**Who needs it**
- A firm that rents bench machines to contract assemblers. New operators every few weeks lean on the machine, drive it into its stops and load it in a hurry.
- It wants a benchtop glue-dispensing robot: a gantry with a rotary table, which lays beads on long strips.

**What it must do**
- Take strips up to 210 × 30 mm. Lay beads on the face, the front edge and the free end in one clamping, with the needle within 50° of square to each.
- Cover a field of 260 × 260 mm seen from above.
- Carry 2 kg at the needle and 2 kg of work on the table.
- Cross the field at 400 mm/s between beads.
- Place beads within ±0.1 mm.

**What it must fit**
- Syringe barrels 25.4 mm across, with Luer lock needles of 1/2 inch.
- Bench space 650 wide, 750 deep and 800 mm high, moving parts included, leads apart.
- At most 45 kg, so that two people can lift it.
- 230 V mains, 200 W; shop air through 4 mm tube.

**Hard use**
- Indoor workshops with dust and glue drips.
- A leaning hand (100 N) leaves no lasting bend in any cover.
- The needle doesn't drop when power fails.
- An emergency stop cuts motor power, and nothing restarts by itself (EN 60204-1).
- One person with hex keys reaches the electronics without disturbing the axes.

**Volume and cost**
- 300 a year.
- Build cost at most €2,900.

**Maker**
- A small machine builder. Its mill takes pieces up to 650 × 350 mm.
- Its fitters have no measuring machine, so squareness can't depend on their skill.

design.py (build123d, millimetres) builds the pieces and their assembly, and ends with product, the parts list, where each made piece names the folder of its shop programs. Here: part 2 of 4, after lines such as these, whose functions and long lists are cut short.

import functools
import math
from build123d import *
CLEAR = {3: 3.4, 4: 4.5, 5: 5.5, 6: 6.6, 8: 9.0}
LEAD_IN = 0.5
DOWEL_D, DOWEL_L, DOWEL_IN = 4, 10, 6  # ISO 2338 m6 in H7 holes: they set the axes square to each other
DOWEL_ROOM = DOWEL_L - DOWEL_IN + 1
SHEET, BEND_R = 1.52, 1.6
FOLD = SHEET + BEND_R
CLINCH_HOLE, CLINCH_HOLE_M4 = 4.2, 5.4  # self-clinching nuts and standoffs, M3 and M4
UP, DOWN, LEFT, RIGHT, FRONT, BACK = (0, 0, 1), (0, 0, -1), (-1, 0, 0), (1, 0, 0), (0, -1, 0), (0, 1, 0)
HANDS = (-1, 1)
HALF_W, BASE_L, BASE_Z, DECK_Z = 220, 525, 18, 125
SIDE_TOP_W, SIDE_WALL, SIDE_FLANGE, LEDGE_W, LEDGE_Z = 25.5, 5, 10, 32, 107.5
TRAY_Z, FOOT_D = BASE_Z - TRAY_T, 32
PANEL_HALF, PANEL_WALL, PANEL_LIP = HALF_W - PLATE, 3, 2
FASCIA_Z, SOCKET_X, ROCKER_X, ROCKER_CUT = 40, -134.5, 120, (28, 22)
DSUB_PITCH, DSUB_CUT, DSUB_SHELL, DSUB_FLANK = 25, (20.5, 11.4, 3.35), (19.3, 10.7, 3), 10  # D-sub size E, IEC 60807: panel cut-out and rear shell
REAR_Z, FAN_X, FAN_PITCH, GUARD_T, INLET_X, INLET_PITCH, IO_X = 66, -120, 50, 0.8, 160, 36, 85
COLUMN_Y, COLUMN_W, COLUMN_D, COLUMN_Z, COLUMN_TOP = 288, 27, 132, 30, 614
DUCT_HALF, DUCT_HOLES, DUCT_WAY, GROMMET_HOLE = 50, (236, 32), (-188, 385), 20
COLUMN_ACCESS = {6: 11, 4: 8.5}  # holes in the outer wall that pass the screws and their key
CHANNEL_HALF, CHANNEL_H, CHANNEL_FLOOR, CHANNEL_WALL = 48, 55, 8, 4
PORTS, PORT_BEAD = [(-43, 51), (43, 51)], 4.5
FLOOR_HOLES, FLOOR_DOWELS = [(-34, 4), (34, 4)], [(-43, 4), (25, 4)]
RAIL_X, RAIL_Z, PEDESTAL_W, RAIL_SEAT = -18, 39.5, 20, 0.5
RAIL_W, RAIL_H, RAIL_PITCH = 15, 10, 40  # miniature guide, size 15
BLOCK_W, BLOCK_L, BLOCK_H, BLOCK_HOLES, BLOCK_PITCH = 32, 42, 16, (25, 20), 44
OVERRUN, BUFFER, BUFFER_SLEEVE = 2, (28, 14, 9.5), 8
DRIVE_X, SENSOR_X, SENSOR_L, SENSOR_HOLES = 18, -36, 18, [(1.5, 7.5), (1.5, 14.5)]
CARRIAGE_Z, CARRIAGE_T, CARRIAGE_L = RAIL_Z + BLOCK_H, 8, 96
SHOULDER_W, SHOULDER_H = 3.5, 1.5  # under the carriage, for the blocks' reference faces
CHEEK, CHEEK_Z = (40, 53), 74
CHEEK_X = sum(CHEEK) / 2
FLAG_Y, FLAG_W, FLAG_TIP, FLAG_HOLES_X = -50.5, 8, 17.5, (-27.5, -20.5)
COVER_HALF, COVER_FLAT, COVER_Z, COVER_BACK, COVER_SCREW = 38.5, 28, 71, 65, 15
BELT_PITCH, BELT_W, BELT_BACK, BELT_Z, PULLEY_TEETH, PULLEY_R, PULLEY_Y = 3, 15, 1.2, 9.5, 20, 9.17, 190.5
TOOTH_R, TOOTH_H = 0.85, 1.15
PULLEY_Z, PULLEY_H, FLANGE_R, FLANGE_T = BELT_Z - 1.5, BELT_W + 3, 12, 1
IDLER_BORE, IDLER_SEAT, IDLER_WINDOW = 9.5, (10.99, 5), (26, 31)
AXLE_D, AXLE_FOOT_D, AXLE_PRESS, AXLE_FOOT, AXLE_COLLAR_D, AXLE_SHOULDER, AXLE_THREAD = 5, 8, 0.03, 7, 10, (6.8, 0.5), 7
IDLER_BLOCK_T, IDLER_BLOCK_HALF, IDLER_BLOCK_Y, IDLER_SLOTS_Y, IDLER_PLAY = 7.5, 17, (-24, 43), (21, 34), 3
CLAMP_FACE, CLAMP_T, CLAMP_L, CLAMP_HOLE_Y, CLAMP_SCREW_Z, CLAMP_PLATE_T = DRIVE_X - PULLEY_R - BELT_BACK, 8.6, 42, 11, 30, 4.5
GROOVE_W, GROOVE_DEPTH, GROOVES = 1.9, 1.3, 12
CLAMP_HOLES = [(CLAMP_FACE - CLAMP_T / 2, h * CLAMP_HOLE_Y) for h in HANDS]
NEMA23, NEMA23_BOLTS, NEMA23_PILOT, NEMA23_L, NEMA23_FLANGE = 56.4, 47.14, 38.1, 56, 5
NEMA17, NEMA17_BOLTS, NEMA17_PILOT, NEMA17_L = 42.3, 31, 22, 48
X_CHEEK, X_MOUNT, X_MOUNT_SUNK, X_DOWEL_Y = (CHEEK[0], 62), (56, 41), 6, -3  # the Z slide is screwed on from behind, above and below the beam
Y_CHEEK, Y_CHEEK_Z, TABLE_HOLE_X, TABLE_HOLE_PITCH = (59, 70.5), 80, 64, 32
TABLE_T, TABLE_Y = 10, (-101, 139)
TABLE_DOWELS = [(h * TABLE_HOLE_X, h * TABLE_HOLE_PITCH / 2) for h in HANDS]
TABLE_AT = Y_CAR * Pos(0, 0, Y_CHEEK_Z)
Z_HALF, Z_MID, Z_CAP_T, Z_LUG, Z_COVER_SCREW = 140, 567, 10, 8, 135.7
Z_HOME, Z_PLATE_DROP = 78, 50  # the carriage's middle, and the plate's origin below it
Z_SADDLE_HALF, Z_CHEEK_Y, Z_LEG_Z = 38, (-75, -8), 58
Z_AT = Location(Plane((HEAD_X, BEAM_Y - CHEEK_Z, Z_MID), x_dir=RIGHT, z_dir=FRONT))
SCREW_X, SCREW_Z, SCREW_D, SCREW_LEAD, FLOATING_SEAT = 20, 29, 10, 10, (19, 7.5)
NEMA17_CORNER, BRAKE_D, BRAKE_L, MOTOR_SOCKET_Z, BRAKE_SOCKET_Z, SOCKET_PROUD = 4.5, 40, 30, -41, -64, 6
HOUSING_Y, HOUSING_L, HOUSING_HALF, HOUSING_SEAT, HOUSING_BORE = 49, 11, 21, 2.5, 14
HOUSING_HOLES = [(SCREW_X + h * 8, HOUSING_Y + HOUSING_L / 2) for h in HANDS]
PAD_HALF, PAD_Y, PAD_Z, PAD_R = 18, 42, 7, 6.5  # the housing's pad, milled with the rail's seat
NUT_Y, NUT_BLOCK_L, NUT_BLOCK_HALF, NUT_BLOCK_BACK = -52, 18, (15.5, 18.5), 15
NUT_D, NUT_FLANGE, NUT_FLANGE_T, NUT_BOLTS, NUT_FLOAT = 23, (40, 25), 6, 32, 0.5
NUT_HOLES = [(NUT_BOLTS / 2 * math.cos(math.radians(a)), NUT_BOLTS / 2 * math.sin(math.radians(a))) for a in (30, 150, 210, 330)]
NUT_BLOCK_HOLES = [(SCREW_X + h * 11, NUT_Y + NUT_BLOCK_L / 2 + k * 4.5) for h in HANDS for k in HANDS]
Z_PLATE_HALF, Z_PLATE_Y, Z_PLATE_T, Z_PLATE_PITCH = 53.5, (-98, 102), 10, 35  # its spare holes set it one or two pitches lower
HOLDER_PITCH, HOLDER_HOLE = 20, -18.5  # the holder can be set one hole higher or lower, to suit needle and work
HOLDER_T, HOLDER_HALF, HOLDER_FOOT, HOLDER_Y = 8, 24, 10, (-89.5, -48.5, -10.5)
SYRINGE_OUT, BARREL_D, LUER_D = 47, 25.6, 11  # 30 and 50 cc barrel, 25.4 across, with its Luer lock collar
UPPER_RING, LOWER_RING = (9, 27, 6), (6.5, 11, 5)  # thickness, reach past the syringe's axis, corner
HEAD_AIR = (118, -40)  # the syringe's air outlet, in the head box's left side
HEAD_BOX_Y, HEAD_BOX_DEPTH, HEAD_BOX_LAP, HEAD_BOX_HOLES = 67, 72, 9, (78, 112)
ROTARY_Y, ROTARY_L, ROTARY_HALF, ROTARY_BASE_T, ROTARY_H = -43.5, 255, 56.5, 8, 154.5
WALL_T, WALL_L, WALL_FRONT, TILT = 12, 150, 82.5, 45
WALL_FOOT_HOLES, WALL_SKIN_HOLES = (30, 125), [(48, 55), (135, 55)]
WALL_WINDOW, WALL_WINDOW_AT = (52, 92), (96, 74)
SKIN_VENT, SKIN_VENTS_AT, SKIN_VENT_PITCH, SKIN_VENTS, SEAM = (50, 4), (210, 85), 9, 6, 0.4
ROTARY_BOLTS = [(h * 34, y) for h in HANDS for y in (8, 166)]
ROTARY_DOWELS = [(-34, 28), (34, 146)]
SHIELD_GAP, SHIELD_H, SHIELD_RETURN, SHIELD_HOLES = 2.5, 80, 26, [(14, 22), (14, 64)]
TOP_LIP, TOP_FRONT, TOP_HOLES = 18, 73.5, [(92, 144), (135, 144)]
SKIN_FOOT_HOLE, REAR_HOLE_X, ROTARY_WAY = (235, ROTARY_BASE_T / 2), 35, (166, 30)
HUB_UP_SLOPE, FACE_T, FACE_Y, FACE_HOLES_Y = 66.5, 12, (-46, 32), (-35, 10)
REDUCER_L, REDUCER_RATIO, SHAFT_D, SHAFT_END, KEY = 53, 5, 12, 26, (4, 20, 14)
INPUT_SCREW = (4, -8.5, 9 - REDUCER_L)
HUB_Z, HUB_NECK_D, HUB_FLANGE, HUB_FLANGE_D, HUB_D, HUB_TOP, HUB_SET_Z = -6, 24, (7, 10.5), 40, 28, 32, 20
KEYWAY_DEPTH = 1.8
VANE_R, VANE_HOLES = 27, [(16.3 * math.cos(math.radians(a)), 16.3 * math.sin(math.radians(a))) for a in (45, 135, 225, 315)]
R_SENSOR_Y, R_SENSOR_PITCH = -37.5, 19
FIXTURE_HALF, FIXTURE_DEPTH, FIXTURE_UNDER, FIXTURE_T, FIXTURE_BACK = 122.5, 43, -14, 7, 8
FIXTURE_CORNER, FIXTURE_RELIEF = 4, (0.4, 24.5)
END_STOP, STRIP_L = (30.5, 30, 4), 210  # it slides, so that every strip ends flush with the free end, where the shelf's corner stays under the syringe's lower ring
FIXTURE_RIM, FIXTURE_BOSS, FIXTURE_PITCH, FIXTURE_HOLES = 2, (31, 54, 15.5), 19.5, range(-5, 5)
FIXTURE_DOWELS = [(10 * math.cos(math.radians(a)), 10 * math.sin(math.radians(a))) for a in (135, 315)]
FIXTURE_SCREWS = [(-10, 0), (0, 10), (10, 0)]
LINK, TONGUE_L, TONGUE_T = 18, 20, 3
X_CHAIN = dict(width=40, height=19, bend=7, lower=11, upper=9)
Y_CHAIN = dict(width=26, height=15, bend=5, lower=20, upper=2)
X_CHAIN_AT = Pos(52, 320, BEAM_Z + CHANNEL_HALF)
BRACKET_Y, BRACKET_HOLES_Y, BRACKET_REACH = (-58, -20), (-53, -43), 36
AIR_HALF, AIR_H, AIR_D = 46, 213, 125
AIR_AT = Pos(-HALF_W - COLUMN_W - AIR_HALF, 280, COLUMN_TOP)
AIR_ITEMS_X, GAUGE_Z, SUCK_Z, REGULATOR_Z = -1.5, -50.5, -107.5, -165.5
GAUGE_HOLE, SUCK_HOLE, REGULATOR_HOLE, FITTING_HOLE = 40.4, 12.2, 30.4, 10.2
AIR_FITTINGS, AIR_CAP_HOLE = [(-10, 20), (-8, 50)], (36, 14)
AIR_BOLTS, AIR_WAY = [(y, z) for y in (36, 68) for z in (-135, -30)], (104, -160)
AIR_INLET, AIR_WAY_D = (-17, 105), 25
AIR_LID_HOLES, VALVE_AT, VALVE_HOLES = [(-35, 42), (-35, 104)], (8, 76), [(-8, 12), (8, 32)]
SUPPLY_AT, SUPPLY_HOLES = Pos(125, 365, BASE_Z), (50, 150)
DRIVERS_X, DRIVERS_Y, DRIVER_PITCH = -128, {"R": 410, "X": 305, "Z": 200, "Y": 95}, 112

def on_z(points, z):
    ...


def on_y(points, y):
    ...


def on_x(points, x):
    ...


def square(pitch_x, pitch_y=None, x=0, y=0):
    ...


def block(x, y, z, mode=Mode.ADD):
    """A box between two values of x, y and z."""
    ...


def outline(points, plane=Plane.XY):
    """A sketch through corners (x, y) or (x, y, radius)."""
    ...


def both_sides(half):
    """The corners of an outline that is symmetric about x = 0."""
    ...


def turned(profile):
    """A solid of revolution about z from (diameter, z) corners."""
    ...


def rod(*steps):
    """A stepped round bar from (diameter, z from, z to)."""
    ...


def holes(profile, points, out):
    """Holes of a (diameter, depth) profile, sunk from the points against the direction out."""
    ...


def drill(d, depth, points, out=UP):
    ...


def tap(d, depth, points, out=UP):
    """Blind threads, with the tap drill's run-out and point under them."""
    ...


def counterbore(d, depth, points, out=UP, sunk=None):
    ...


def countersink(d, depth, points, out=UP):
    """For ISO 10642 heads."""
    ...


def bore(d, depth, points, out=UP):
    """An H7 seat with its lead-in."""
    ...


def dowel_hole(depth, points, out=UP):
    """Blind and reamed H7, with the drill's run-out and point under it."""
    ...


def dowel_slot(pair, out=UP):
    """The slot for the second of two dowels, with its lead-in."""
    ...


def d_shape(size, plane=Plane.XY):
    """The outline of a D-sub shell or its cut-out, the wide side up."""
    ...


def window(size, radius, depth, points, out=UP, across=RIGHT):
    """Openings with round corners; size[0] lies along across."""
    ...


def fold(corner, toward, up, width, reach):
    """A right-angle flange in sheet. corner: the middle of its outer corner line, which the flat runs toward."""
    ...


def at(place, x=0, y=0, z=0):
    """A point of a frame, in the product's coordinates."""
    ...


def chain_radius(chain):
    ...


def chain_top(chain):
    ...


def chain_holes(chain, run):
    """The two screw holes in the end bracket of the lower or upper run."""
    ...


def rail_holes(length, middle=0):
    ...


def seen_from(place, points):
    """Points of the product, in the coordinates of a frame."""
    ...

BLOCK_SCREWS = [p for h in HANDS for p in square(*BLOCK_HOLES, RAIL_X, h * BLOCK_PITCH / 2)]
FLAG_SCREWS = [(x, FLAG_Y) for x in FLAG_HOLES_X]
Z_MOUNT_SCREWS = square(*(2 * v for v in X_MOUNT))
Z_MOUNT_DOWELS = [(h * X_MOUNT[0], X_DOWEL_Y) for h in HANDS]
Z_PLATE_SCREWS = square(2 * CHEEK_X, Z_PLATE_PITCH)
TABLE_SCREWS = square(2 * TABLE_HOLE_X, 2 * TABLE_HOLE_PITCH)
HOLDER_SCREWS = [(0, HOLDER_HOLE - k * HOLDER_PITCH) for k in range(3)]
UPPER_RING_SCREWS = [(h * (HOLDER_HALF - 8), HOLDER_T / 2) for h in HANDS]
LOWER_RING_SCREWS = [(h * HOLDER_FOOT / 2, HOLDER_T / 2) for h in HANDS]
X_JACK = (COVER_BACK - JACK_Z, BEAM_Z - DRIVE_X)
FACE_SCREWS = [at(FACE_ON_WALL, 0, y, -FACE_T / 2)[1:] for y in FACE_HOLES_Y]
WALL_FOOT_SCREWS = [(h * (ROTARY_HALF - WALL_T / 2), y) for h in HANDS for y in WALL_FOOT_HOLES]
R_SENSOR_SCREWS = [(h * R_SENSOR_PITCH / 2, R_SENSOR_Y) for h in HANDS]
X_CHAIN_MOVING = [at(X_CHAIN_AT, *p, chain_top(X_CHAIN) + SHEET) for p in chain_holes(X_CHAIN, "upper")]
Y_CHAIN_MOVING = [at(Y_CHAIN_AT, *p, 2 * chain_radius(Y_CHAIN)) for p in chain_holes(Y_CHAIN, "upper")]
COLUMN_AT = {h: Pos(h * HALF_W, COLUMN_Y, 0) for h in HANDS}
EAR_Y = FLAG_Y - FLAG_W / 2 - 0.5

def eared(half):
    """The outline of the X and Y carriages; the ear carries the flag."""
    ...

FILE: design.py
def carriage(corners, cheek, cheek_z, drive_holes):
    """A plate on the two guide blocks, which lie against its shoulder; its cheeks reach round the cover."""
    top, side, blocks = CARRIAGE_Z + CARRIAGE_T, RAIL_X - BLOCK_W / 2, (BLOCK_PITCH + BLOCK_L) / 2
    extrude(outline(corners, Plane.XY.offset(CARRIAGE_Z)), cheek_z - CARRIAGE_Z)
    block((-cheek[0], cheek[0]), (-CARRIAGE_L, CARRIAGE_L), (top, cheek_z), Mode.SUBTRACT)
    block((side - SHOULDER_W, side), (-blocks, blocks), (CARRIAGE_Z - SHOULDER_H, CARRIAGE_Z))
    counterbore(3, CARRIAGE_T, on_z(BLOCK_SCREWS, top))
    counterbore(4, CARRIAGE_T, on_z(drive_holes, top))
    drill(3, CARRIAGE_T, on_z(FLAG_SCREWS, top))


def make_x_carriage():
    with BuildPart() as saddle:
        carriage(eared(X_CHEEK[1]), X_CHEEK, CHEEK_Z, CLAMP_HOLES)
        counterbore(4, CHEEK_Z - CARRIAGE_Z, on_z(Z_MOUNT_SCREWS, CARRIAGE_Z), DOWN, X_MOUNT_SUNK)
        dowel_hole(DOWEL_IN, on_z(Z_MOUNT_DOWELS, CHEEK_Z))
    return saddle.part


def make_y_carriage():
    with BuildPart() as saddle:
        carriage(eared(Y_CHEEK[1]), Y_CHEEK, Y_CHEEK_Z, CLAMP_HOLES)
        tap(5, 13, on_z(TABLE_SCREWS, Y_CHEEK_Z))
        dowel_hole(DOWEL_IN, on_z(TABLE_DOWELS, Y_CHEEK_Z))
    return saddle.part


def make_z_carriage():
    """Its cheeks hang below the guide blocks; at the end of the stroke their legs pass over the bottom cap."""
    (inner, outer), (low, high) = CHEEK, Z_CHEEK_Y
    corners = both_sides([(inner, EAR_Y, 4), (inner, low, 2), (outer, low, 2), (outer, high, 2), (Z_SADDLE_HALF, high, 4), (Z_SADDLE_HALF, CARRIAGE_L / 2, 2)])
    with BuildPart() as saddle:
        carriage(corners, CHEEK, CHEEK_Z, NUT_BLOCK_HOLES)
        block((-outer, outer), (low, EAR_Y), (CARRIAGE_Z, Z_LEG_Z), Mode.SUBTRACT)
        drill(5, CHEEK_Z - CARRIAGE_Z, [(x, y - Z_PLATE_DROP, CHEEK_Z) for x, y in Z_PLATE_SCREWS])
    return saddle.part


def make_flag():  # breaks the home sensor's beam
    outer = SENSOR_X - SHEET / 2
    with BuildPart() as flag:
        block((outer + FOLD, FLAG_HOLES_X[1] + 4.5), (-FLAG_W / 2, FLAG_W / 2), (CARRIAGE_Z - SHEET, CARRIAGE_Z))
        fold((outer, 0, CARRIAGE_Z), LEFT, DOWN, FLAG_W, CARRIAGE_Z - FLAG_TIP)
        drill(CLEAR[3], SHEET, [(x, 0, CARRIAGE_Z) for x in FLAG_HOLES_X])
    return flag.part


def make_belt_clamp():
    with BuildPart() as clamp:
        block((CLAMP_FACE - CLAMP_T, CLAMP_FACE), (-CLAMP_L / 2, CLAMP_L / 2), (BELT_Z - 0.5, CARRIAGE_Z))
        tap(4, 8, on_z(CLAMP_HOLES, CARRIAGE_Z))
        drill(4, CLAMP_T, [(CLAMP_FACE, h * CLAMP_HOLE_Y, CLAMP_SCREW_Z) for h in HANDS], RIGHT)
    return clamp.part


def make_clamp_plate():  # rocks on its heel and presses its grooves onto six teeth of each end of the belt
    face, heel = CLAMP_FACE + BELT_BACK, CLAMP_SCREW_Z + 4
    with BuildPart() as plate:
        block((face, face + CLAMP_PLATE_T), (-CLAMP_L / 2, CLAMP_L / 2), (BELT_Z - 0.5, heel + 4))
        block((CLAMP_FACE, face), (-CLAMP_L / 2, CLAMP_L / 2), (heel, heel + 4))
        window((GROOVE_W, BELT_W + 4), GROOVE_W / 2, GROOVE_DEPTH, [(face, (k - (GROOVES - 1) / 2) * BELT_PITCH, BELT_Z + BELT_W / 2 - 0.5) for k in range(GROOVES)], LEFT, BACK)
        drill(CLEAR[4], CLAMP_PLATE_T, [(face, h * CLAMP_HOLE_Y, CLAMP_SCREW_Z) for h in HANDS], LEFT)
    return plate.part


def make_idler_block():  # slides on the channel's back, where its two screws are reached without taking off the cover
    with BuildPart() as slider:
        with BuildSketch():
            add(outline(both_sides([(IDLER_BLOCK_HALF, y, 2) for y in IDLER_BLOCK_Y])))
            with Locations([(0, y) for y in IDLER_SLOTS_Y]):
                SlotCenterToCenter(2 * IDLER_PLAY, CLEAR[4], rotation=90, mode=Mode.SUBTRACT)
        extrude(amount=IDLER_BLOCK_T)
        bore(AXLE_FOOT_D, IDLER_BLOCK_T, [(0, 0, IDLER_BLOCK_T)])
        tap(4, 15, [(0, IDLER_BLOCK_Y[0], IDLER_BLOCK_T / 2)], FRONT)
    return slider.part


def make_idler_axle():  # pressed into its block, it reaches through the channel's floor
    top, foot, (shoulder, step) = PULLEY_Z + PULLEY_H, AXLE_FOOT_D + AXLE_PRESS, AXLE_SHOULDER
    with BuildPart() as axle:
        add(turned([(0, -AXLE_FOOT), (foot - 0.6, -AXLE_FOOT), (foot, LEAD_IN - AXLE_FOOT), (foot, 0), (AXLE_COLLAR_D, 0), (AXLE_COLLAR_D, PULLEY_Z - step),
                    (shoulder, PULLEY_Z - step), (shoulder, PULLEY_Z), (AXLE_D, PULLEY_Z), (AXLE_D, top - 0.3), (AXLE_D - 0.6, top), (0, top)]))
        tap(3, AXLE_THREAD, [(0, 0, top)])
    return axle.part


# ---------------------------------------------------------------- Z drive and head
def z_cap(end):
    """Closes the Z body at y = 0; the lug takes the cover's screws."""
    half, inward = CHANNEL_HALF, (0, -end, 0)
    with BuildPart() as cap:
        extrude(outline(both_sides([(half - 3, 0), (half, 3), (half, CHANNEL_H - 1.7), (half - 3, CHANNEL_H + 1.3), (COVER_HALF, CHANNEL_H + 1.3, 2.1),
                                    (COVER_HALF, COVER_Z - 3.7), (COVER_FLAT, COVER_Z + 0.3)]), Plane.XZ), -end * Z_CAP_T)
        block((-COVER_SCREW - 6, COVER_SCREW + 6), (0, -end * Z_LUG), (CARRIAGE_Z, COVER_BACK))
        drill(3, COVER_BACK - CARRIAGE_Z, [(h * COVER_SCREW, -end * (Z_HALF - Z_COVER_SCREW), COVER_BACK) for h in HANDS])
        counterbore(4, Z_CAP_T, on_y(PORTS, end * Z_CAP_T), (0, end, 0))
        drill(CLEAR[4], Z_CAP_T, on_y(FLOOR_HOLES, 0), inward)
        if end < 0:
            bore(*FLOATING_SEAT, [(SCREW_X, 0, SCREW_Z)], inward)  # the 626 bearing floats here
    return cap.part


def make_top_cap():
    return z_cap(1)


def make_bottom_cap():
    return z_cap(-1)


# The next two lie along the ball screw: z is its axis and -y points to the front.
def make_screw_housing():  # takes the motor by its pilot, and stands on the Z body's pad
    half, flat, back = HOUSING_HALF, HOUSING_HALF - NEMA17_CORNER, SCREW_Z - PAD_Z
    with BuildPart() as housing:
        extrude(outline(both_sides([(flat, -half), (half, -flat), (half, flat), (half + flat - back, back)])), HOUSING_L)
        bore(NEMA17_PILOT, HOUSING_SEAT, [(0, 0, HOUSING_L)])
        drill(HOUSING_BORE, HOUSING_L, [(0, 0, HOUSING_L)])
        counterbore(3, HOUSING_L, on_z(square(NEMA17_BOLTS), 0), DOWN)
        tap(4, 10, [(x - SCREW_X, back, y - HOUSING_Y) for x, y in HOUSING_HOLES], BACK)
    return housing.part


def make_nut_block():  # the nut floats in it and lines itself up on the screw; its screws are tightened last, at the top of the stroke
    front, (narrow, wide) = SCREW_Z - CARRIAGE_Z, NUT_BLOCK_HALF
    with BuildPart() as holder:
        extrude(outline(both_sides([(narrow, front), (wide, -NUT_FLANGE[1] / 2), (wide, NUT_BLOCK_BACK)])), NUT_BLOCK_L)
        drill(NUT_D + NUT_FLOAT, NUT_BLOCK_L, [(0, 0, 0)], DOWN)
        tap(4, 12, on_z(NUT_HOLES, 0), DOWN)
        tap(4, 8, [(x - SCREW_X, front, y - NUT_Y) for x, y in NUT_BLOCK_HOLES], FRONT)
    return holder.part


def make_z_plate():
    with BuildPart() as plate:
        extrude(outline(both_sides([(Z_PLATE_HALF, y, 2.5) for y in Z_PLATE_Y])), Z_PLATE_T)
        counterbore(5, Z_PLATE_T, [(h * CHEEK_X, (k - 0.5) * Z_PLATE_PITCH, Z_PLATE_T) for h in HANDS for k in range(4)])
        drill(4, Z_PLATE_T, [(0, HOLDER_HOLE - k * HOLDER_PITCH, Z_PLATE_T) for k in range(-1, len(HOLDER_SCREWS) + 1)])
    return plate.part


def make_holder_back():
    foot, knee, top = HOLDER_Y
    with BuildPart() as back:
        extrude(outline(both_sides([(HOLDER_FOOT, foot), (HOLDER_HALF, knee), (HOLDER_HALF, top)])), HOLDER_T)
        counterbore(4, HOLDER_T, on_z(HOLDER_SCREWS, HOLDER_T))
        tap(3, 8, on_y(UPPER_RING_SCREWS, top), BACK)
        tap(3, 8, on_y(LOWER_RING_SCREWS, foot), FRONT)
    return back.part


def holder_ring(half, size, d, screws, side):
    """A shelf on the holder's top (side 1) or foot (side -1), with a set screw that bears on the syringe."""
    thickness, reach, corner = size
    tip = SYRINGE_OUT + reach
    with BuildPart() as ring:
        extrude(outline(both_sides([(half, 0), (half, tip - corner), (half - corner, tip)]), Plane.XZ), -side * thickness)
        drill(4, reach, [(0, side * thickness / 2, tip)])
        bore(d, thickness, [(0, max(side, 0) * thickness, SYRINGE_OUT)], BACK)
        countersink(3, thickness, on_y(screws, side * thickness), (0, side, 0))
    return ring.part


def make_upper_ring():
    return holder_ring(HOLDER_HALF, UPPER_RING, BARREL_D, UPPER_RING_SCREWS, 1)


def make_lower_ring():
    return holder_ring(HOLDER_FOOT, LOWER_RING, LUER_D, LOWER_RING_SCREWS, -1)


HEAD_BOX_TOP = X_CHAIN_MOVING[0][2] - Z_MID


def make_head_box():
    """Behind the Z body: the X chain ends under its roof. Its back is."""
    half, roof = CHANNEL_HALF + SHEET, HEAD_BOX_TOP - FOLD
    chain_z = seen_from(Z_AT, [at(X_CHAIN_AT)])[0][2]
    with BuildPart() as box:
        block((FOLD - half, half - FOLD), (HEAD_BOX_Y, roof), (-HEAD_BOX_DEPTH, SHEET - HEAD_BOX_DEPTH))
        for h in HANDS:
            fold((h * half, (HEAD_BOX_Y + roof - 2) / 2, -HEAD_BOX_DEPTH), (h, 0, 0), UP, roof - 2 - HEAD_BOX_Y, HEAD_BOX_DEPTH + HEAD_BOX_LAP)
            drill(CLEAR[3], SHEET, [(h * half, y, CHANNEL_FLOOR / 2) for y in HEAD_BOX_HOLES], (h, 0, 0))
        fold((0, HEAD_BOX_TOP, -HEAD_BOX_DEPTH), BACK, UP, 2 * (half - FOLD), HEAD_BOX_DEPTH - 0.5)
        block((CHANNEL_HALF, half), (HEAD_BOX_TOP - X_CHAIN["height"] - 3, roof), (chain_z - X_CHAIN["width"] / 2 - 1, HEAD_BOX_LAP), Mode.SUBTRACT)
        drill(CLEAR[3], SHEET, seen_from(Z_AT, X_CHAIN_MOVING), BACK)
        drill(FITTING_HOLE, SHEET, [(-half, *HEAD_AIR)], LEFT)
    return box.part


# ================================================================ table and rotary unit
def make_table():
    with BuildPart() as table:
        extrude(outline(both_sides([(Y_CHEEK[1], y, 3) for y in TABLE_Y])), TABLE_T)
        counterbore(5, TABLE_T, [(h * TABLE_HOLE_X, k * TABLE_HOLE_PITCH, TABLE_T) for h in HANDS for k in range(-2, 3)])
        drill(5, TABLE_T, [(x, y + ROTARY_Y, TABLE_T) for x, y in ROTARY_BOLTS])
        dowel_hole(DOWEL_IN, [(x, y + ROTARY_Y, TABLE_T) for x, y in ROTARY_DOWELS])
        dowel_hole(DOWEL_ROOM, on_z(TABLE_DOWELS[:1], 0), DOWN)
        dowel_slot(on_z(TABLE_DOWELS, 0), DOWN)
        tap(3, 7.5, [(-Y_CHEEK[1], y, TABLE_T / 2) for y in BRACKET_HOLES_Y], LEFT)
    return table.part


def make_chain_bracket():
    shelf = seen_from(TABLE_AT, Y_CHAIN_MOVING)
    x, top = -Y_CHEEK[1], shelf[0][2]
    with BuildPart() as bracket:
        block((x - SHEET, x), BRACKET_Y, (0, top - FOLD))
        fold((x, sum(BRACKET_Y) / 2, top), UP, LEFT, BRACKET_Y[1] - BRACKET_Y[0], BRACKET_REACH)
        drill(CLEAR[3], SHEET, [(x, y, TABLE_T / 2) for y in BRACKET_HOLES_Y], RIGHT)
        drill(CLINCH_HOLE, SHEET, shelf)
    return bracket.part


def make_rotary_base():
    with BuildPart() as base:
        block((-ROTARY_HALF, ROTARY_HALF), (0, ROTARY_L), (0, ROTARY_BASE_T))
        countersink(5, ROTARY_BASE_T, on_z(WALL_FOOT_SCREWS, 0), DOWN)
        drill(CLEAR[5], ROTARY_BASE_T, on_z(ROTARY_BOLTS, 0), DOWN)
        bore(DOWEL_D, ROTARY_BASE_T, on_z(ROTARY_DOWELS[:1], 0), DOWN)
        dowel_slot(on_z(ROTARY_DOWELS, 0), DOWN)
        for h in HANDS:
            tap(3, 6, [(h * ROTARY_HALF, *SKIN_FOOT_HOLE)], (h, 0, 0))
        tap(3, 6, [(h * REAR_HOLE_X, ROTARY_L, ROTARY_BASE_T / 2) for h in HANDS], BACK)
    return base.part


SLOPE_RUN = (ROTARY_H - WALL_FRONT) / math.tan(math.radians(TILT))


def rotary_wall(hand):
    """x = 0 is its outer face; its top stays clear of the cover's bends."""
    out, top = (hand, 0, 0), ROTARY_H - BEND_R
    with BuildPart() as wall:
        extrude(outline([(0, ROTARY_BASE_T), (WALL_L, ROTARY_BASE_T), (WALL_L, top), (SLOPE_RUN - BEND_R, top), (0, WALL_FRONT)], Plane.YZ), -hand * WALL_T)
        window(WALL_WINDOW, 12, WALL_T, [(0, *WALL_WINDOW_AT)], out, BACK)
        countersink(5, WALL_T, on_x(FACE_SCREWS, 0), out)
        drill(3, WALL_T, on_x(SHIELD_HOLES + TOP_HOLES + WALL_SKIN_HOLES, 0), out)
        tap(5, 12, [(-hand * WALL_T / 2, y, ROTARY_BASE_T) for y in WALL_FOOT_HOLES], DOWN)
    return wall.part


def make_left_wall():
    return rotary_wall(-1)


def make_right_wall():
    return rotary_wall(1)


def make_face_plate():
    half = ROTARY_HALF - WALL_T
    with BuildPart() as plate:
        block((-half, half), FACE_Y, (-FACE_T, 0))
        bore(NEMA23_PILOT, FACE_T, [(0, 0, -FACE_T)], DOWN)
        counterbore(4, FACE_T, on_z(square(NEMA23_BOLTS), 0))
        drill(3, FACE_T, on_z(R_SENSOR_SCREWS, 0))
        for h in HANDS:
            tap(5, 11, [(h * half, y, -FACE_T / 2) for y in FACE_HOLES_Y], (h, 0, 0))
    return plate.part


def make_hub():
    low, high = HUB_FLANGE
    with BuildPart() as hub:
        add(turned([(SHAFT_D, HUB_Z + LEAD_IN), (SHAFT_D + 2 * LEAD_IN, HUB_Z), (HUB_NECK_D - 1, HUB_Z), (HUB_NECK_D, HUB_Z + 0.5), (HUB_NECK_D, low),
                    (HUB_FLANGE_D, low), (HUB_FLANGE_D, high - 0.5), (HUB_FLANGE_D - 1, high), (HUB_D, high), (HUB_D, HUB_TOP - 0.5), (HUB_D - 1, HUB_TOP),
                    (SHAFT_D + 2 * LEAD_IN, HUB_TOP), (SHAFT_D, HUB_TOP - LEAD_IN)]))
        block((-KEY[0] / 2, KEY[0] / 2), (-SHAFT_D / 2 - KEYWAY_DEPTH, 0), (HUB_Z, HUB_TOP), Mode.SUBTRACT)  # DIN 6885 keyway
        drill(4, HUB_D / 2, [(0, -HUB_D / 2, HUB_SET_Z)], FRONT)
        drill(3, high - low, on_z(VANE_HOLES, low), DOWN)
        tap(4, 8, on_z(FIXTURE_SCREWS, HUB_TOP))
        dowel_hole(DOWEL_IN, on_z(FIXTURE_DOWELS, HUB_TOP))
    return hub.part


def make_vane():
    """Half disc under the hub's flange; its edge marks R's home."""
    with BuildPart() as vane:
        with BuildSketch():
            Circle(VANE_R)
            Rectangle(VANE_R, 2 * VANE_R, align=(Align.MIN, Align.CENTER), mode=Mode.SUBTRACT)
            Circle(HUB_FLANGE_D / 2)
            Circle(HUB_NECK_D / 2 + 0.15, mode=Mode.SUBTRACT)
            with Locations(VANE_HOLES):
                Circle(CLEAR[3] / 2, mode=Mode.SUBTRACT)
        extrude(amount=-SHEET)
    return vane.part


def make_fixture():
    """An angle bar: a long workpiece lies against its back and the end stop, and is screwed down in the M4 holes. z = 0 lies on the hub, whose two dowels centre and clock it."""
    half, shelf, (flat, foot, crown) = FIXTURE_HALF, FIXTURE_UNDER + FIXTURE_T, FIXTURE_BOSS
    with BuildPart() as fixture:
        extrude(outline([(-half, 0, FIXTURE_CORNER), (half, 0, FIXTURE_CORNER), (half, FIXTURE_DEPTH, FIXTURE_CORNER), (-half, FIXTURE_DEPTH)],
                        Plane.XZ.offset(-FIXTURE_UNDER)), FIXTURE_UNDER - FIXTURE_RIM)
        block((-half, half), (shelf, FIXTURE_RIM), (FIXTURE_BACK, FIXTURE_DEPTH), Mode.SUBTRACT)
        extrude(outline(both_sides([(foot, FIXTURE_RIM), (flat, crown)])), FIXTURE_BACK)
        block((-half, half), (FIXTURE_UNDER, FIXTURE_UNDER + FIXTURE_RELIEF[0]), (FIXTURE_RELIEF[1], FIXTURE_DEPTH), Mode.SUBTRACT)
        dowel_hole(DOWEL_ROOM, on_z(FIXTURE_DOWELS[:1], 0), DOWN)
        dowel_slot(on_z(FIXTURE_DOWELS, 0), DOWN)
        drill(4, FIXTURE_T, [(k * FIXTURE_PITCH, shelf, FIXTURE_DEPTH / 2) for k in FIXTURE_HOLES], BACK)
        counterbore(4, FIXTURE_BACK, on_z(FIXTURE_SCREWS, FIXTURE_BACK))
    return fixture.part


def make_end_stop():
    """Lies on the fixture's shelf, against its back; the strip ends at x = 0. Its slot spans the pitch of the shelf's holes."""
    length, width, thickness = END_STOP
    shelf = FIXTURE_UNDER + FIXTURE_T
    with BuildPart() as stop:
        block((-length, 0), (shelf, shelf + thickness), (FIXTURE_BACK, FIXTURE_BACK + width))
        window((FIXTURE_PITCH + CLEAR[4], CLEAR[4]), CLEAR[4] / 2, thickness, [(-length / 2, shelf + thickness, FIXTURE_DEPTH / 2)], BACK)
    return stop.part


SKIN_X = ROTARY_HALF + SHEET


def make_front_shield():
    with BuildPart() as shield:
        block((FOLD - SKIN_X, SKIN_X - FOLD), (-FOLD, -BEND_R), (SHIELD_GAP, SHIELD_H))
        for h in HANDS:
            fold((h * SKIN_X, -FOLD, (SHIELD_H + SHIELD_GAP) / 2), (h, 0, 0), BACK, SHIELD_H - SHIELD_GAP, SHIELD_RETURN + FOLD)
            drill(CLEAR[3], SHEET, on_x(SHIELD_HOLES, h * SKIN_X), (h, 0, 0))
    return shield.part


def side_skin(cable_way):
    front, lip = SHIELD_RETURN + SEAM, ROTARY_H + SHEET - TOP_LIP - SEAM
    with BuildPart() as skin:
        with BuildSketch(Plane.YZ):
            add(outline([(front, 0), (ROTARY_L, 0), (ROTARY_L, lip), (TOP_FRONT - SEAM, lip), (TOP_FRONT - SEAM, ROTARY_H), (SLOPE_RUN, ROTARY_H),
                         (0, WALL_FRONT), (0, SHIELD_H + SEAM), (front, SHIELD_H + SEAM)]))
            with Locations(WALL_SKIN_HOLES + [SKIN_FOOT_HOLE]):
                Circle(CLEAR[3] / 2, mode=Mode.SUBTRACT)
            with Locations(SKIN_VENTS_AT), GridLocations(SKIN_VENT_PITCH, 0, SKIN_VENTS, 1):
                SlotOverall(*SKIN_VENT, rotation=90, mode=Mode.SUBTRACT)
            if cable_way:
                with Locations(ROTARY_WAY):
                    Circle(GROMMET_HOLE / 2, mode=Mode.SUBTRACT)
        extrude(amount=SHEET / 2, both=True)
    return skin.part


def make_left_skin():
    return side_skin(True)


def make_right_skin():
    return side_skin(False)


def make_top_cover():
    top, rear = ROTARY_H + SHEET, ROTARY_L + SHEET
    lip_end = rear - FOLD - 2
    with BuildPart() as cover:
        block((FOLD - SKIN_X, SKIN_X - FOLD), (TOP_FRONT, rear - FOLD), (ROTARY_H, top))
        for h in HANDS:
            fold((h * SKIN_X, (TOP_FRONT + lip_end) / 2, top), (h, 0, 0), DOWN, lip_end - TOP_FRONT, TOP_LIP)
            drill(CLEAR[3], SHEET, on_x(TOP_HOLES, h * SKIN_X), (h, 0, 0))
        fold((0, rear, top), BACK, DOWN, 2 * (SKIN_X - FOLD), top)
        block((-SKIN_X, SKIN_X), (ROTARY_L, rear), (0, top - 8))
        drill(CLEAR[3], SHEET, [(h * REAR_HOLE_X, rear, ROTARY_BASE_T / 2) for h in HANDS], BACK)
    return cover.part


# ================================================================ air box
def make_air_box():
    """Front, top, bottom and the side that lies on the column."""
    flat = AIR_HALF - FOLD
    with BuildPart() as box:
        block((-AIR_HALF, flat), (0, SHEET), (FOLD - AIR_H, -FOLD))
        for z, toward in ((0, UP), (-AIR_H, DOWN)):
            fold(((flat - AIR_HALF) / 2, 0, z), toward, BACK, flat + AIR_HALF, AIR_D)
            drill(CLEAR[3], SHEET, on_z(AIR_LID_HOLES, z), toward)
        fold((AIR_HALF, 0, -AIR_H / 2), RIGHT, BACK, AIR_H - 2 * FOLD - 4, AIR_D)
        for d, z in ((GAUGE_HOLE, GAUGE_Z), (SUCK_HOLE, SUCK_Z), (REGULATOR_HOLE, REGULATOR_Z)):
            drill(d, SHEET, [(AIR_ITEMS_X, 0, z)], FRONT)
        drill(FITTING_HOLE, SHEET, on_z(AIR_FITTINGS, 0))
        drill(FITTING_HOLE, SHEET, [(*AIR_INLET, -AIR_H)], DOWN)
        drill(CLINCH_HOLE, SHEET, [(*AIR_CAP_HOLE, 0)])
        drill(CLEAR[4], SHEET, on_x(AIR_BOLTS, AIR_HALF), RIGHT)
        drill(GROMMET_HOLE, SHEET, [(AIR_HALF, *AIR_WAY)], RIGHT)
        drill(COLUMN_ACCESS[4], SHEET, seen_from(AIR_AT, [at(COLUMN_AT[-1], -COLUMN_W, *X_JACK)]), RIGHT)  # for the key that tightens the X belt
        drill(CLEAR[3], SHEET, [(VALVE_AT[0] + x, VALVE_AT[1] + y, -AIR_H) for x, y in VALVE_HOLES], DOWN)
    return box.part

def make_air_lid():  # the box's left side and back
    top, front, lips = -SHEET, SHEET + 0.3, (20, AIR_D - 10)
    bottom = -AIR_H - top
    with BuildPart() as lid:
        block((-AIR_HALF, SHEET - AIR_HALF), (front, AIR_D - FOLD), (bottom + FOLD, top - FOLD))
        for z, toward in ((top, UP), (bottom, DOWN)):
            fold((-AIR_HALF, sum(lips) / 2, z), toward, RIGHT, lips[1] - lips[0], 18)
            drill(CLINCH_HOLE, SHEET, on_z(AIR_LID_HOLES, z), toward)
        fold((-AIR_HALF, AIR_D, -AIR_H / 2), BACK, RIGHT, top - bottom - 2 * FOLD, 2 * AIR_HALF - SHEET - 0.4)
    return lid.part


# ================================================================ bought: fasteners and bearings
def hexagon(across, z0, z1, mode=Mode.ADD):
    with BuildSketch(Plane.XY.offset(z0), mode=Mode.PRIVATE) as section:
        RegularPolygon(across / 2, 6, major_radius=False)
    extrude(section.sketch, z1 - z0, mode=mode)


def ring(inside, outside, z0, z1):
    return turned([(inside, z0), (outside, z0), (outside, z1), (inside, z1)])


@functools.cache
def make_screw(spec):
    standard, size = spec.split(" M")
    d, length = map(int, size.split("x"))
    tip = [(0, -length), (0.78 * d, -length), (d, 0.12 * d - length)]
    cap, button = {3: 5.5, 4: 7, 5: 8.5, 6: 10}[d], 1.9 * d
    head, top, key = {
        "ISO4762": ([(d, 0), (cap, 0), (cap, 0.9 * d), (cap - 0.16 * d, d)], d, {3: 2.5, 4: 3, 5: 4, 6: 5}[d]),
        "ISO7380": ([(d, 0), (button, 0), (button, 0.08 * d), (0.9 * button, 0.22 * d), (0.7 * button, 0.42 * d), (0.45 * button, 0.55 * d)], 0.55 * d, d / 2 + 0.5),
        "ISO10642": ([(d, -0.62 * d), (2.24 * d, 0)], 0, d / 2 + 0.5),
        "ISO4026": ([(d, 0)], 0, d / 2)}[standard]
    with BuildPart() as screw:
        add(turned([*tip, *head, (0, top)]))
        hexagon(key, top - 0.4 * d, top, Mode.SUBTRACT)
    return screw.part


@functools.cache
def make_nut(d, across, height):
    with BuildPart() as nut:
        hexagon(across, 0, height)
        drill(d, height, [(0, 0, height)])
    return nut.part


def make_clinch_nut(d):
    shank, body, height = {3: (CLINCH_HOLE, 6.3, 1.5), 4: (CLINCH_HOLE_M4, 7.9, 2)}[d]
    return turned([(d, -0.9), (shank, -0.9), (shank, 0), (body, 0), (body, height), (d, height)])


def make_dowel(length):
    return turned([(0, 0), (0.8 * DOWEL_D, 0), (DOWEL_D, 0.4), (DOWEL_D, length - 0.4), (0.8 * DOWEL_D, length), (0, length)])


BEARINGS = {"685": (5, 6.9, 11, 5), "626": (6, 10.2, 19, 6)}  # bore, inner ring, outside, width


def make_inner_ring(size):
    d, shoulder, _, width = BEARINGS[size]
    return ring(d, shoulder, 0, width)


def make_outer_ring(size):
    _, shoulder, outside, width = BEARINGS[size]
    return turned([(shoulder + 0.4, 0.3), (outside - 2, 0.3), (outside - 2, 0), (outside, 0), (outside, width), (outside - 2, width),
                   (outside - 2, width - 0.3), (shoulder + 0.4, width - 0.3)])


def make_foot():
    return turned([(0, -BASE_Z), (FOOT_D - 4, -BASE_Z), (FOOT_D, 2 - BASE_Z), (FOOT_D, 0), (8, 0), (8, SIDE_FLANGE), (0, SIDE_FLANGE)])


def make_cable_clip():
    with BuildPart() as clip:
        block((-8, 8), (-8, 8), (0, 1.5))
        block((-8, 8), (-3, 3), (1.5, 13))
        block((-6.5, 6.5), (-3, 3), (1.5, 11.5), Mode.SUBTRACT)
        block((-1, 1), (-3, 3), (11.5, 13), Mode.SUBTRACT)
    return clip.part


def make_cable_bush(hole, clear, wall):
    return turned([(clear, -wall - 0.8), (hole + 1, -wall - 0.8), (hole + 1, -wall), (hole, -wall), (hole, 0), (hole + 3, 0), (hole + 2, 1.2), (clear, 1.2)])


def make_grommet():
    return turned([(15, -SHEET - 1.5), (21.5, -SHEET - 1.5), (21.5, -SHEET), (20, -SHEET), (20, 0), (24, 0), (23, 1.5), (15, 1.5)])


# ================================================================ bought: guides and drives
def make_rail(length):
    with BuildPart() as rail:
        extrude(outline(both_sides([(RAIL_W / 2, 0), (RAIL_W / 2, 5.5), (RAIL_W / 2 - 1.2, 6.5), (RAIL_W / 2 - 1.2, 7.5), (RAIL_W / 2, 8.5), (RAIL_W / 2, RAIL_H)]), Plane.XZ), length / 2, both=True)
        holes([(6, 0), (6, 4.5), (3.5, 4.5), (3.5, RAIL_H), (0, RAIL_H)], [(0, y, RAIL_H) for _, y in rail_holes(length)], UP)
    return rail.part


def make_guide_block():
    side = RAIL_W / 2 + 0.05
    with BuildPart() as runner:
        block((-BLOCK_W / 2, BLOCK_W / 2), (-BLOCK_L / 2, BLOCK_L / 2), (4, BLOCK_H))
        for h in HANDS:
            block((-BLOCK_W / 2, BLOCK_W / 2), (h * 13.5, h * BLOCK_L / 2), (BLOCK_H - 0.5, BLOCK_H), Mode.SUBTRACT)
        extrude(outline(both_sides([(side, 0), (side, 5.55), (side - 1.2, 6.55), (side - 1.2, 7.45), (side, 8.45), (side, RAIL_H + 0.05)]), Plane.XZ), BLOCK_L / 2, both=True, mode=Mode.SUBTRACT)
        drill(3, 4.5, on_z(square(*BLOCK_HOLES), BLOCK_H))
    return runner.part


def make_buffer():  # its screw clamps the steel sleeve, not the polyurethane
    with BuildPart() as pad:
        block((-BUFFER[0] / 2, BUFFER[0] / 2), (-BUFFER[1] / 2, BUFFER[1] / 2), (RAIL_SEAT, BUFFER[2]))
        block((-RAIL_W / 2, RAIL_W / 2), (-BUFFER[1] / 2, BUFFER[1] / 2), (0, RAIL_SEAT))
        drill(BUFFER_SLEEVE, BUFFER[2], [(0, 0, BUFFER[2])])
    return pad.part


def make_fork_sensor():
    with BuildPart() as sensor:
        block((-6.8, 6.8), (-3.5, 3.5), (0, 15.5))
        block((-2.5, 2.5), (-3.5, 3.5), (6.5, 15.5), Mode.SUBTRACT)
        block((-6.8, 6.8), (3.5, SENSOR_L), (0, 3))
        drill(CLEAR[3], 3, on_z(SENSOR_HOLES, 3))
    return sensor.part


def make_rotary_sensor():
    with BuildPart() as sensor:
        block((-3.2, 3.2), (-9, 15), (0, 13.4))
        block((-3.2, 3.2), (6.5, 15), (3.8, 8.8), Mode.SUBTRACT)
        block((-12.7, 12.7), (-3.3, 3.3), (0, 3))
        drill(3.4, 3, [(h * R_SENSOR_PITCH / 2, 0, 3) for h in HANDS])
    return sensor.part


def make_motor_57():
    """NEMA 23 stator; its face is z = 0 and its lead leaves toward -y."""
    with BuildPart() as motor:
        with BuildSketch():
            RectangleRounded(NEMA23, NEMA23, 4)
        extrude(amount=-NEMA23_L)
        with BuildSketch(Plane.XY.offset(-NEMA23_FLANGE)):
            with Locations(square(NEMA23)):
                RectangleRounded(19, 19, 4.5)
        extrude(amount=-NEMA23_L, mode=Mode.SUBTRACT)
        add(rod((NEMA23_PILOT - 0.04, 0, 1.6)))
        block((-6, 6), (-NEMA23 / 2 - 3, -NEMA23 / 2), (4 - NEMA23_L, 12 - NEMA23_L))
        add(rod((8.1, -52, -44.5), (35.6, -44.5, -11.5), (8.1, -11.5, 1.6)), mode=Mode.SUBTRACT)
        drill(5, NEMA23_FLANGE, on_z(square(NEMA23_BOLTS), 0))
    return motor.part


def make_rotor_57():
    with BuildPart() as rotor:
        add(rod((8, -51.9, -44), (35, -44, -12), (8, -12, 24)))
        block((3.5, 5), (-4, 4), (9, 24), Mode.SUBTRACT)
        block((-4, 4), (3.5, 5), (9, 24), Mode.SUBTRACT)
    return rotor.part


def make_motor_42():
    """NEMA 17 stator; its face is z = 0 and its socket stands toward +y."""
    half, flat = NEMA17 / 2, NEMA17 / 2 - NEMA17_CORNER
    with BuildPart() as motor:
        extrude(outline(both_sides([(flat, -half), (half, -flat), (half, flat), (flat, half)])), -NEMA17_L)
        add(rod((NEMA17_PILOT - 0.04, 0, 2)))
        block((-8, 8), (half, half + SOCKET_PROUD), (MOTOR_SOCKET_Z - 4, MOTOR_SOCKET_Z + 4))
        add(rod((5.1, -NEMA17_L, -38.5), (26.4, -38.5, -9.5), (8.1, -9.5, 2)), mode=Mode.SUBTRACT)
        drill(3, 5, on_z(square(NEMA17_BOLTS), 0))
    return motor.part


def make_brake():  # springs clamp its disc, and 24 V frees it
    with BuildPart() as brake:
        add(rod((BRAKE_D, -NEMA17_L - BRAKE_L, -NEMA17_L)))
        block((-5, 5), (BRAKE_D / 2 - 1, BRAKE_D / 2 + SOCKET_PROUD), (BRAKE_SOCKET_Z - 4, BRAKE_SOCKET_Z + 4))
        add(rod((30.4, -56.2, -52.8), (5.1, -52.8, -NEMA17_L)), mode=Mode.SUBTRACT)
    return brake.part


def make_rotor_42():
    return rod((30, -56, -53), (5, -53, -38), (26, -38, -10), (8, -10, HOUSING_SEAT))


def toothed_wheel():
    add(rod((2 * FLANGE_R, 0, FLANGE_T), (2 * PULLEY_R, FLANGE_T, PULLEY_H - FLANGE_T), (2 * FLANGE_R, PULLEY_H - FLANGE_T, PULLEY_H)))
    with BuildSketch(Plane.XY.offset(FLANGE_T), mode=Mode.PRIVATE) as grooves:
        with PolarLocations(PULLEY_R - TOOTH_H + TOOTH_R, PULLEY_TEETH, start_angle=180 / PULLEY_TEETH):
            Circle(TOOTH_R + 0.1)
    extrude(grooves.sketch, PULLEY_H - 2 * FLANGE_T, mode=Mode.SUBTRACT)


def make_pulley():  # without a hub: its set screws lie under the teeth
    with BuildPart() as pulley:
        toothed_wheel()
        drill(8, PULLEY_H, [(0, 0, PULLEY_H)])
        drill(4, FLANGE_R, [(FLANGE_R, 0, PULLEY_H / 2)], RIGHT)
        drill(4, FLANGE_R, [(0, FLANGE_R, PULLEY_H / 2)], BACK)
    return pulley.part


def make_idler():  # on two 685 bearings
    with BuildPart() as idler:
        toothed_wheel()
        drill(IDLER_BORE, PULLEY_H, [(0, 0, PULLEY_H)])
        drill(*IDLER_SEAT, [(0, 0, PULLEY_H)])
        drill(*IDLER_SEAT, [(0, 0, 0)], DOWN)
    return idler.part


def make_belt():  # its two ends meet in the clamp; the run that the clamp travels along is drawn closed and without its teeth
    step, count = 360 / PULLEY_TEETH, int(2 * PULLEY_Y / BELT_PITCH)
    run = [Pos(PULLEY_R, (k + 0.5) * BELT_PITCH - PULLEY_Y) for k in range(count)]
    wrap = [Pos(0, PULLEY_Y) * Rot(0, 0, (k + 0.5) * step) * Pos(PULLEY_R, 0) for k in range(PULLEY_TEETH // 2)]
    places = [*run, *wrap, *(Rot(0, 0, 180) * place for place in run[:2] + run[-2:] + wrap)]
    teeth = [[at(place, *p)[:2] for p in ((0, -0.8), (-TOOTH_H, 0), (0, 0.8))] for place in places]
    with BuildPart() as belt:
        with BuildSketch():
            SlotCenterToCenter(2 * PULLEY_Y, 2 * (PULLEY_R + BELT_BACK), rotation=90)
            toothed = [edge for tooth, after in zip(teeth, teeth[1:] + teeth) for edge in (Edge.make_three_point_arc(*tooth), Edge.make_line(tooth[-1], after[0]))]
            add(Face(Wire(toothed)), mode=Mode.SUBTRACT)
        extrude(amount=BELT_W)
    return belt.part


def make_ball_screw():
    """The motor's shaft, its free end ground to a slip fit in the floating bearing; z = 0 is the underside of the housing."""
    end = -Z_HALF - HOUSING_Y
    return rod((5.98, end - 6.5, end - 0.5), (8, end - 0.5, end + 2), (SCREW_D, end + 2, HOUSING_L - HOUSING_SEAT))


def make_ball_nut():
    with BuildPart() as nut:
        with BuildSketch():
            Circle(NUT_FLANGE[0] / 2)
            Rectangle(*NUT_FLANGE, mode=Mode.INTERSECT)
        extrude(amount=-NUT_FLANGE_T)
        add(rod((NUT_D, 0, NUT_BLOCK_L)))
        drill(SCREW_D + 0.06, NUT_BLOCK_L + NUT_FLANGE_T, [(0, 0, NUT_BLOCK_L)])
        drill(CLEAR[4], NUT_FLANGE_T, on_z(NUT_HOLES, 0))
    return nut.part


def make_reducer():
    """Planetary gearbox for a NEMA 23 motor; z = 0 is its output face."""
    with BuildPart() as case:
        with BuildSketch():
            RectangleRounded(57, 57, 4)
        extrude(amount=-REDUCER_L)
        add(rod((NEMA23_PILOT - 0.04, 0, 2)))
        add(rod((NEMA23_PILOT, -REDUCER_L, 15 - REDUCER_L), (16.2, 15 - REDUCER_L, -26), (40.2, -26, -17.9), (15.1, -17.9, 2)), mode=Mode.SUBTRACT)
        drill(8, 15, [(57 / 2, *INPUT_SCREW[1:])], RIGHT)
        drill(4, 10, on_z(square(NEMA23_BOLTS), 0))
        drill(4, 10, on_z(square(NEMA23_BOLTS), -REDUCER_L), DOWN)
    return case.part


def make_reducer_output():
    width, length, middle = KEY
    with BuildPart() as shaft:
        add(rod((40, -25.9, -18), (15, -18, FACE_T + HUB_Z), (SHAFT_D, FACE_T + HUB_Z, FACE_T + SHAFT_END)))
        window((width, length), width / 2, 2.5, [(0, -SHAFT_D / 2, FACE_T + middle)], FRONT)
    return shaft.part


def make_reducer_input():
    """The sun gear's slit collar, which clamps on the motor's shaft."""
    x, y, z = INPUT_SCREW
    with BuildPart() as sleeve:
        add(turned([(8, z - 5), (28, z - 5), (28, z + 5), (16, z + 5), (16, -26.1), (0, -26.1), (0, 24.2 - REDUCER_L), (8, 24.2 - REDUCER_L)]))
        block((-0.5, 0.5), (-14, 0), (-REDUCER_L, 22 - REDUCER_L), Mode.SUBTRACT)
        holes([(7.6, 0), (7.6, 14 - x), (CLEAR[4], 14 - x), (CLEAR[4], 14), (4, 14), (4, 28), (0, 28)], [(14, y, z)], RIGHT)
    return sleeve.part


def make_key():
    with BuildPart() as key:
        with BuildSketch(Plane.XZ):
            SlotOverall(KEY[1], KEY[0], rotation=90)
        extrude(amount=KEY[0])
    return key.part


def chain_end(chain, run, floor, z, d):
    """The bracket at the end of a run; its tongue lies at z."""
    half, end = chain["width"] / 2, -chain[run] * LINK
    block((end - TONGUE_L, end - 4), (-half, half), (z, z + TONGUE_T))
    for h in HANDS:
        block((end - TONGUE_L / 2, end - 4), (h * half, h * (half - 2.5)), (floor, floor + chain["height"]))
    drill(d, TONGUE_T, on_z(chain_holes(chain, run), z + TONGUE_T))


def drag_chain(chain):
    """Lower run, bend and upper run of moulded links, with the fixed bracket; the bend's centre lies over the origin."""
    half, high, radius = chain["width"] / 2, chain["height"], chain_radius(chain)
    turn = [math.pi * k / chain["bend"] for k in range(chain["bend"] + 1)]
    pins = ([(-LINK * k, high / 2) for k in range(chain["lower"], 0, -1)] + [(radius * math.sin(a), high / 2 + radius * (1 - math.cos(a))) for a in turn]
            + [(-LINK * k, high / 2 + 2 * radius) for k in range(1, chain["upper"] + 1)])
    links = [Pos((a[0] + b[0]) / 2, (a[1] + b[1]) / 2) * Rot(0, 0, math.degrees(math.atan2(b[1] - a[1], b[0] - a[0]))) for a, b in zip(pins, pins[1:])]
    outer = [at(link, h * LINK / 2.2, -high / 2)[:2] for link in links for h in HANDS]
    inner = [at(link, x, y)[:2] for link in links for x, y in ((3 - LINK / 2, high / 2), (LINK / 2 - 3, high / 2), (LINK / 2 - 2, high / 2 - 4))][:-1]
    with BuildSketch(Plane.XZ.offset(half - 2.5), Plane.XZ.offset(-half), mode=Mode.PRIVATE) as sides:
        add(outline([*outer, (pins[-1][0] - 4, outer[-1][1]), (pins[-1][0] - 4, inner[-1][1]), *inner[::-1], (pins[0][0] - 4, high), (pins[0][0] - 4, 0)]))
        with Locations(pins):
            Circle(1.6, mode=Mode.SUBTRACT)
    extrude(sides.sketch, 2.5)
    with Locations([Rot(90, 0, 0) * link * Pos(0, h * (high / 2 - 1.2)) for link in links for h in HANDS]):
        Box(LINK / 2, 1.8, 2 * half - 5)
    chain_end(chain, "lower", 0, 0, CLEAR[3])


def make_x_chain():
    with BuildPart() as chain:
        drag_chain(X_CHAIN)
    return chain.part


def make_x_chain_end():  # with threaded inserts
    with BuildPart() as bracket:
        chain_end(X_CHAIN, "upper", 2 * chain_radius(X_CHAIN), chain_top(X_CHAIN) - TONGUE_T, 3)
    return bracket.part


def make_y_chain():
    floor = 2 * chain_radius(Y_CHAIN)
    with BuildPart() as chain:
        drag_chain(Y_CHAIN)
        chain_end(Y_CHAIN, "upper", floor, floor, CLEAR[3])
    return chain.part


# ================================================================ bought: panel parts; z = 0 is the panel's face
def make_button():
    with BuildPart() as button:
        add(turned([(0, -28), (16, -28), (16, -16), (19, -16), (19, 0), (22, 0), (22, 0.6), (19, 2), (15.6, 2), (15.6, 0.8), (15, 0.8), (15, 2), (0, 2)]))
        for h in HANDS:
            block((h * 3.5, h * 4.3), (-1.4, 1.4), (-34, -28))
    return button.part


def make_stop_switch():
    with BuildPart() as switch:
        add(rod((15.5, -34, -14), (16, -14, 0), (20, 0, 9), (10, 9, 11)))
        for x, y in square(8, 7):
            block((x - 0.4, x + 0.4), (y - 1.4, y + 1.4), (-40, -34))
    return switch.part


def make_stop_head():
    with BuildPart() as head:
        add(turned([(0, 11), (26, 11), (29, 13), (29, 19), (26, 21.5), (16, 23), (0, 23.5)]))
        with BuildSketch(Plane.XY.offset(13)):
            with PolarLocations(15, 24):
                Circle(0.9)
        extrude(amount=7, mode=Mode.SUBTRACT)
    return head.part


def make_rocker_case():
    x, y = (v / 2 - 0.1 for v in ROCKER_CUT)
    with BuildPart() as case:
        with BuildSketch():
            RectangleRounded(2 * x, 2 * y, 1.8)
        extrude(amount=-19)
        block((-15.4, 15.4), (-12.8, 12.8), (0, 2.5))
        block((-11.5, 11.5), (-9.5, 9.5), (0, 2.5), Mode.SUBTRACT)
        for h in HANDS:  # sprung barbs
            extrude(outline([(h * x, -PANEL_WALL), (h * (x + 0.6), -PANEL_WALL), (h * x, -9)], Plane.XZ), 4, both=True)
            block((h * (x - 2.2), h * (x - 1)), (-y, y), (-15, -1), Mode.SUBTRACT)
        for px, py in square(11, 11):
            block((px - 0.4, px + 0.4), (py - 3.1, py + 3.1), (-28, -19))
    return case.part


def make_rocker():
    with BuildPart() as rocker:
        extrude(outline([(-11.3, 0), (11.3, 0), (11.3, 3), (0, 4), (-9, 8.5), (-11.3, 7)], Plane.XZ), 9.3, both=True)
    return rocker.part


def d_shell(grow, z0, z1, mode=Mode.ADD):
    extrude(outline(both_sides([(7 + grow, -4 - grow, 2), (8.3 + grow, 4 + grow, 2)]), Plane.XY.offset(z0)), z1 - z0, mode=mode)


def make_socket():
    with BuildPart() as socket:
        with BuildSketch():
            RectangleRounded(31, 12.5, 1)
        extrude(amount=1)
        extrude(d_shape(DSUB_SHELL), -8)
        d_shell(0, 1, 7)
        drill(1, 5, [(2.77 * k, 1.42, 7) for k in range(-2, 3)] + [(2.77 * (k + 0.5), -1.42, 7) for k in range(-2, 2)])
        drill(3.2, 1, [(h * DSUB_PITCH / 2, 0, 1) for h in HANDS])
    return socket.part


def make_jack_post():
    with BuildPart() as post:
        hexagon(4.7, 0, 5)
        add(rod((3, -5, 0)))
        drill(3, 4.2, [(0, 0, 5)])
    return post.part


def make_plug():
    """Moulded D-sub plug; z = 0 lies on the jack posts."""
    with BuildPart() as plug:
        with BuildSketch():
            RectangleRounded(32, 15, 3)
        extrude(amount=9)
        extrude(outline(both_sides([(9, 9), (9, 24, 4), (5.5, 29)]), Plane.XZ), 6.5, both=True)
        add(rod((11, 29, 31.5), (8, 31.5, 33), (10.5, 33, 35.5), (7.5, 35.5, 37), (10, 37, 39.5), (7, 39.5, 41), (9, 41, 44)))
        d_shell(0.6, -4.5, 0)
        d_shell(0.1, -4.5, 1.2, Mode.SUBTRACT)
        drill(3.2, 9, [(h * DSUB_PITCH / 2, 0, 9) for h in HANDS])
    return plug.part


def make_thumbscrew():
    with BuildPart() as screw:
        add(rod((3, -12.5, 0), (5.5, 0, 15), (6.6, 15, 28)))
        block((-3.3, 3.3), (-0.5, 0.5), (26.5, 28), Mode.SUBTRACT)
    return screw.part


def make_inlet():
    with BuildPart() as inlet:
        with BuildSketch():
            RectangleRounded(44, 35, 5)
        extrude(amount=3)
        with BuildSketch():
            RectangleRounded(27.6, 31.6, 3.5)
        extrude(amount=-20)
        extrude(outline(both_sides([(12, -3), (12, 8), (7, 13)]), Plane.XY.offset(3)), -16, mode=Mode.SUBTRACT)
        block((-11, 11), (-14, -6), (2.5, 3), Mode.SUBTRACT)
        for x, y in ((-7, 2), (0, 6), (7, 2)):
            block((x - 1, x + 1), (y - 2, y + 2), (-27, -2))
        drill(CLEAR[3], 3, [(h * INLET_PITCH / 2, 0, 3) for h in HANDS])
    return inlet.part


def make_fan():
    with BuildPart() as fan:
        with BuildSketch():
            RectangleRounded(60, 60, 4)
            Circle(28.5, mode=Mode.SUBTRACT)
            Circle(13)
            with PolarLocations(20.5, 7):
                Rectangle(17, 2)
        extrude(amount=25)
        drill(CLEAR[4], 25, on_z(square(FAN_PITCH), 25))
    return fan.part


def make_fan_guard():
    with BuildPart() as guard:
        with BuildSketch():
            RectangleRounded(60, 60, 4)
            for radius in (28, 22, 16):
                Circle(radius, mode=Mode.SUBTRACT)
                Circle(radius - 4.5)
            with PolarLocations(0, 2, start_angle=45, angular_range=180):
                Rectangle(60, 2)
            with Locations(square(FAN_PITCH)):
                Circle(CLEAR[4] / 2, mode=Mode.SUBTRACT)
        extrude(amount=-GUARD_T)
    return guard.part


def make_supply():
    with BuildPart() as supply:
        block((-57.5, 57.5), (-107.5, 107.5), (0, 30))
        block((-45, 57.5), (-107.5, -90), (16, 30), Mode.SUBTRACT)
        drill(6, 2, [(x, -99, 16) for x in SUPPLY_TERMINALS.values()])
        window((80, 4), 2, 1, [(0, 12 * k, 30) for k in range(-5, 8)])
        drill(4, 4, on_z(square(*SUPPLY_HOLES), 0), DOWN)
    return supply.part


SUPPLY_TERMINALS = {"+24": -30, "0": -2, "earth": 26, "N": 36, "L": 46}
DRIVER_PLUGS = {"step": -30, "power": 8, "motor": 32}


def make_driver():
    with BuildPart() as driver:
        block((-59, 59), (-33, 37.5), (0, 3))
        block((-51, 51), (-33, 37.5), (3, 34))
        for x, width in zip(DRIVER_PLUGS.values(), (24, 12, 22)):
            block((x - width / 2, x + width / 2), (-46, -33), (10, 25))
        for k in range(-4, 5):
            block((-51, 51), (7 * k, 7 * k + 4), (28, 34), Mode.SUBTRACT)
        drill(CLEAR[4], 3, [(h * DRIVER_PITCH / 2, 0, 3) for h in HANDS])
    return driver.part


# ================================================================ bought: air parts
def make_gauge():
    return turned([(0, -26), (4, -26), (4, -36), (10, -36), (10, -24), (40, -24), (40, 0), (43.5, 0), (43.5, 3), (41, 6), (36, 6), (35, 5), (35, 1), (1, 1), (1, 3), (0, 3)])
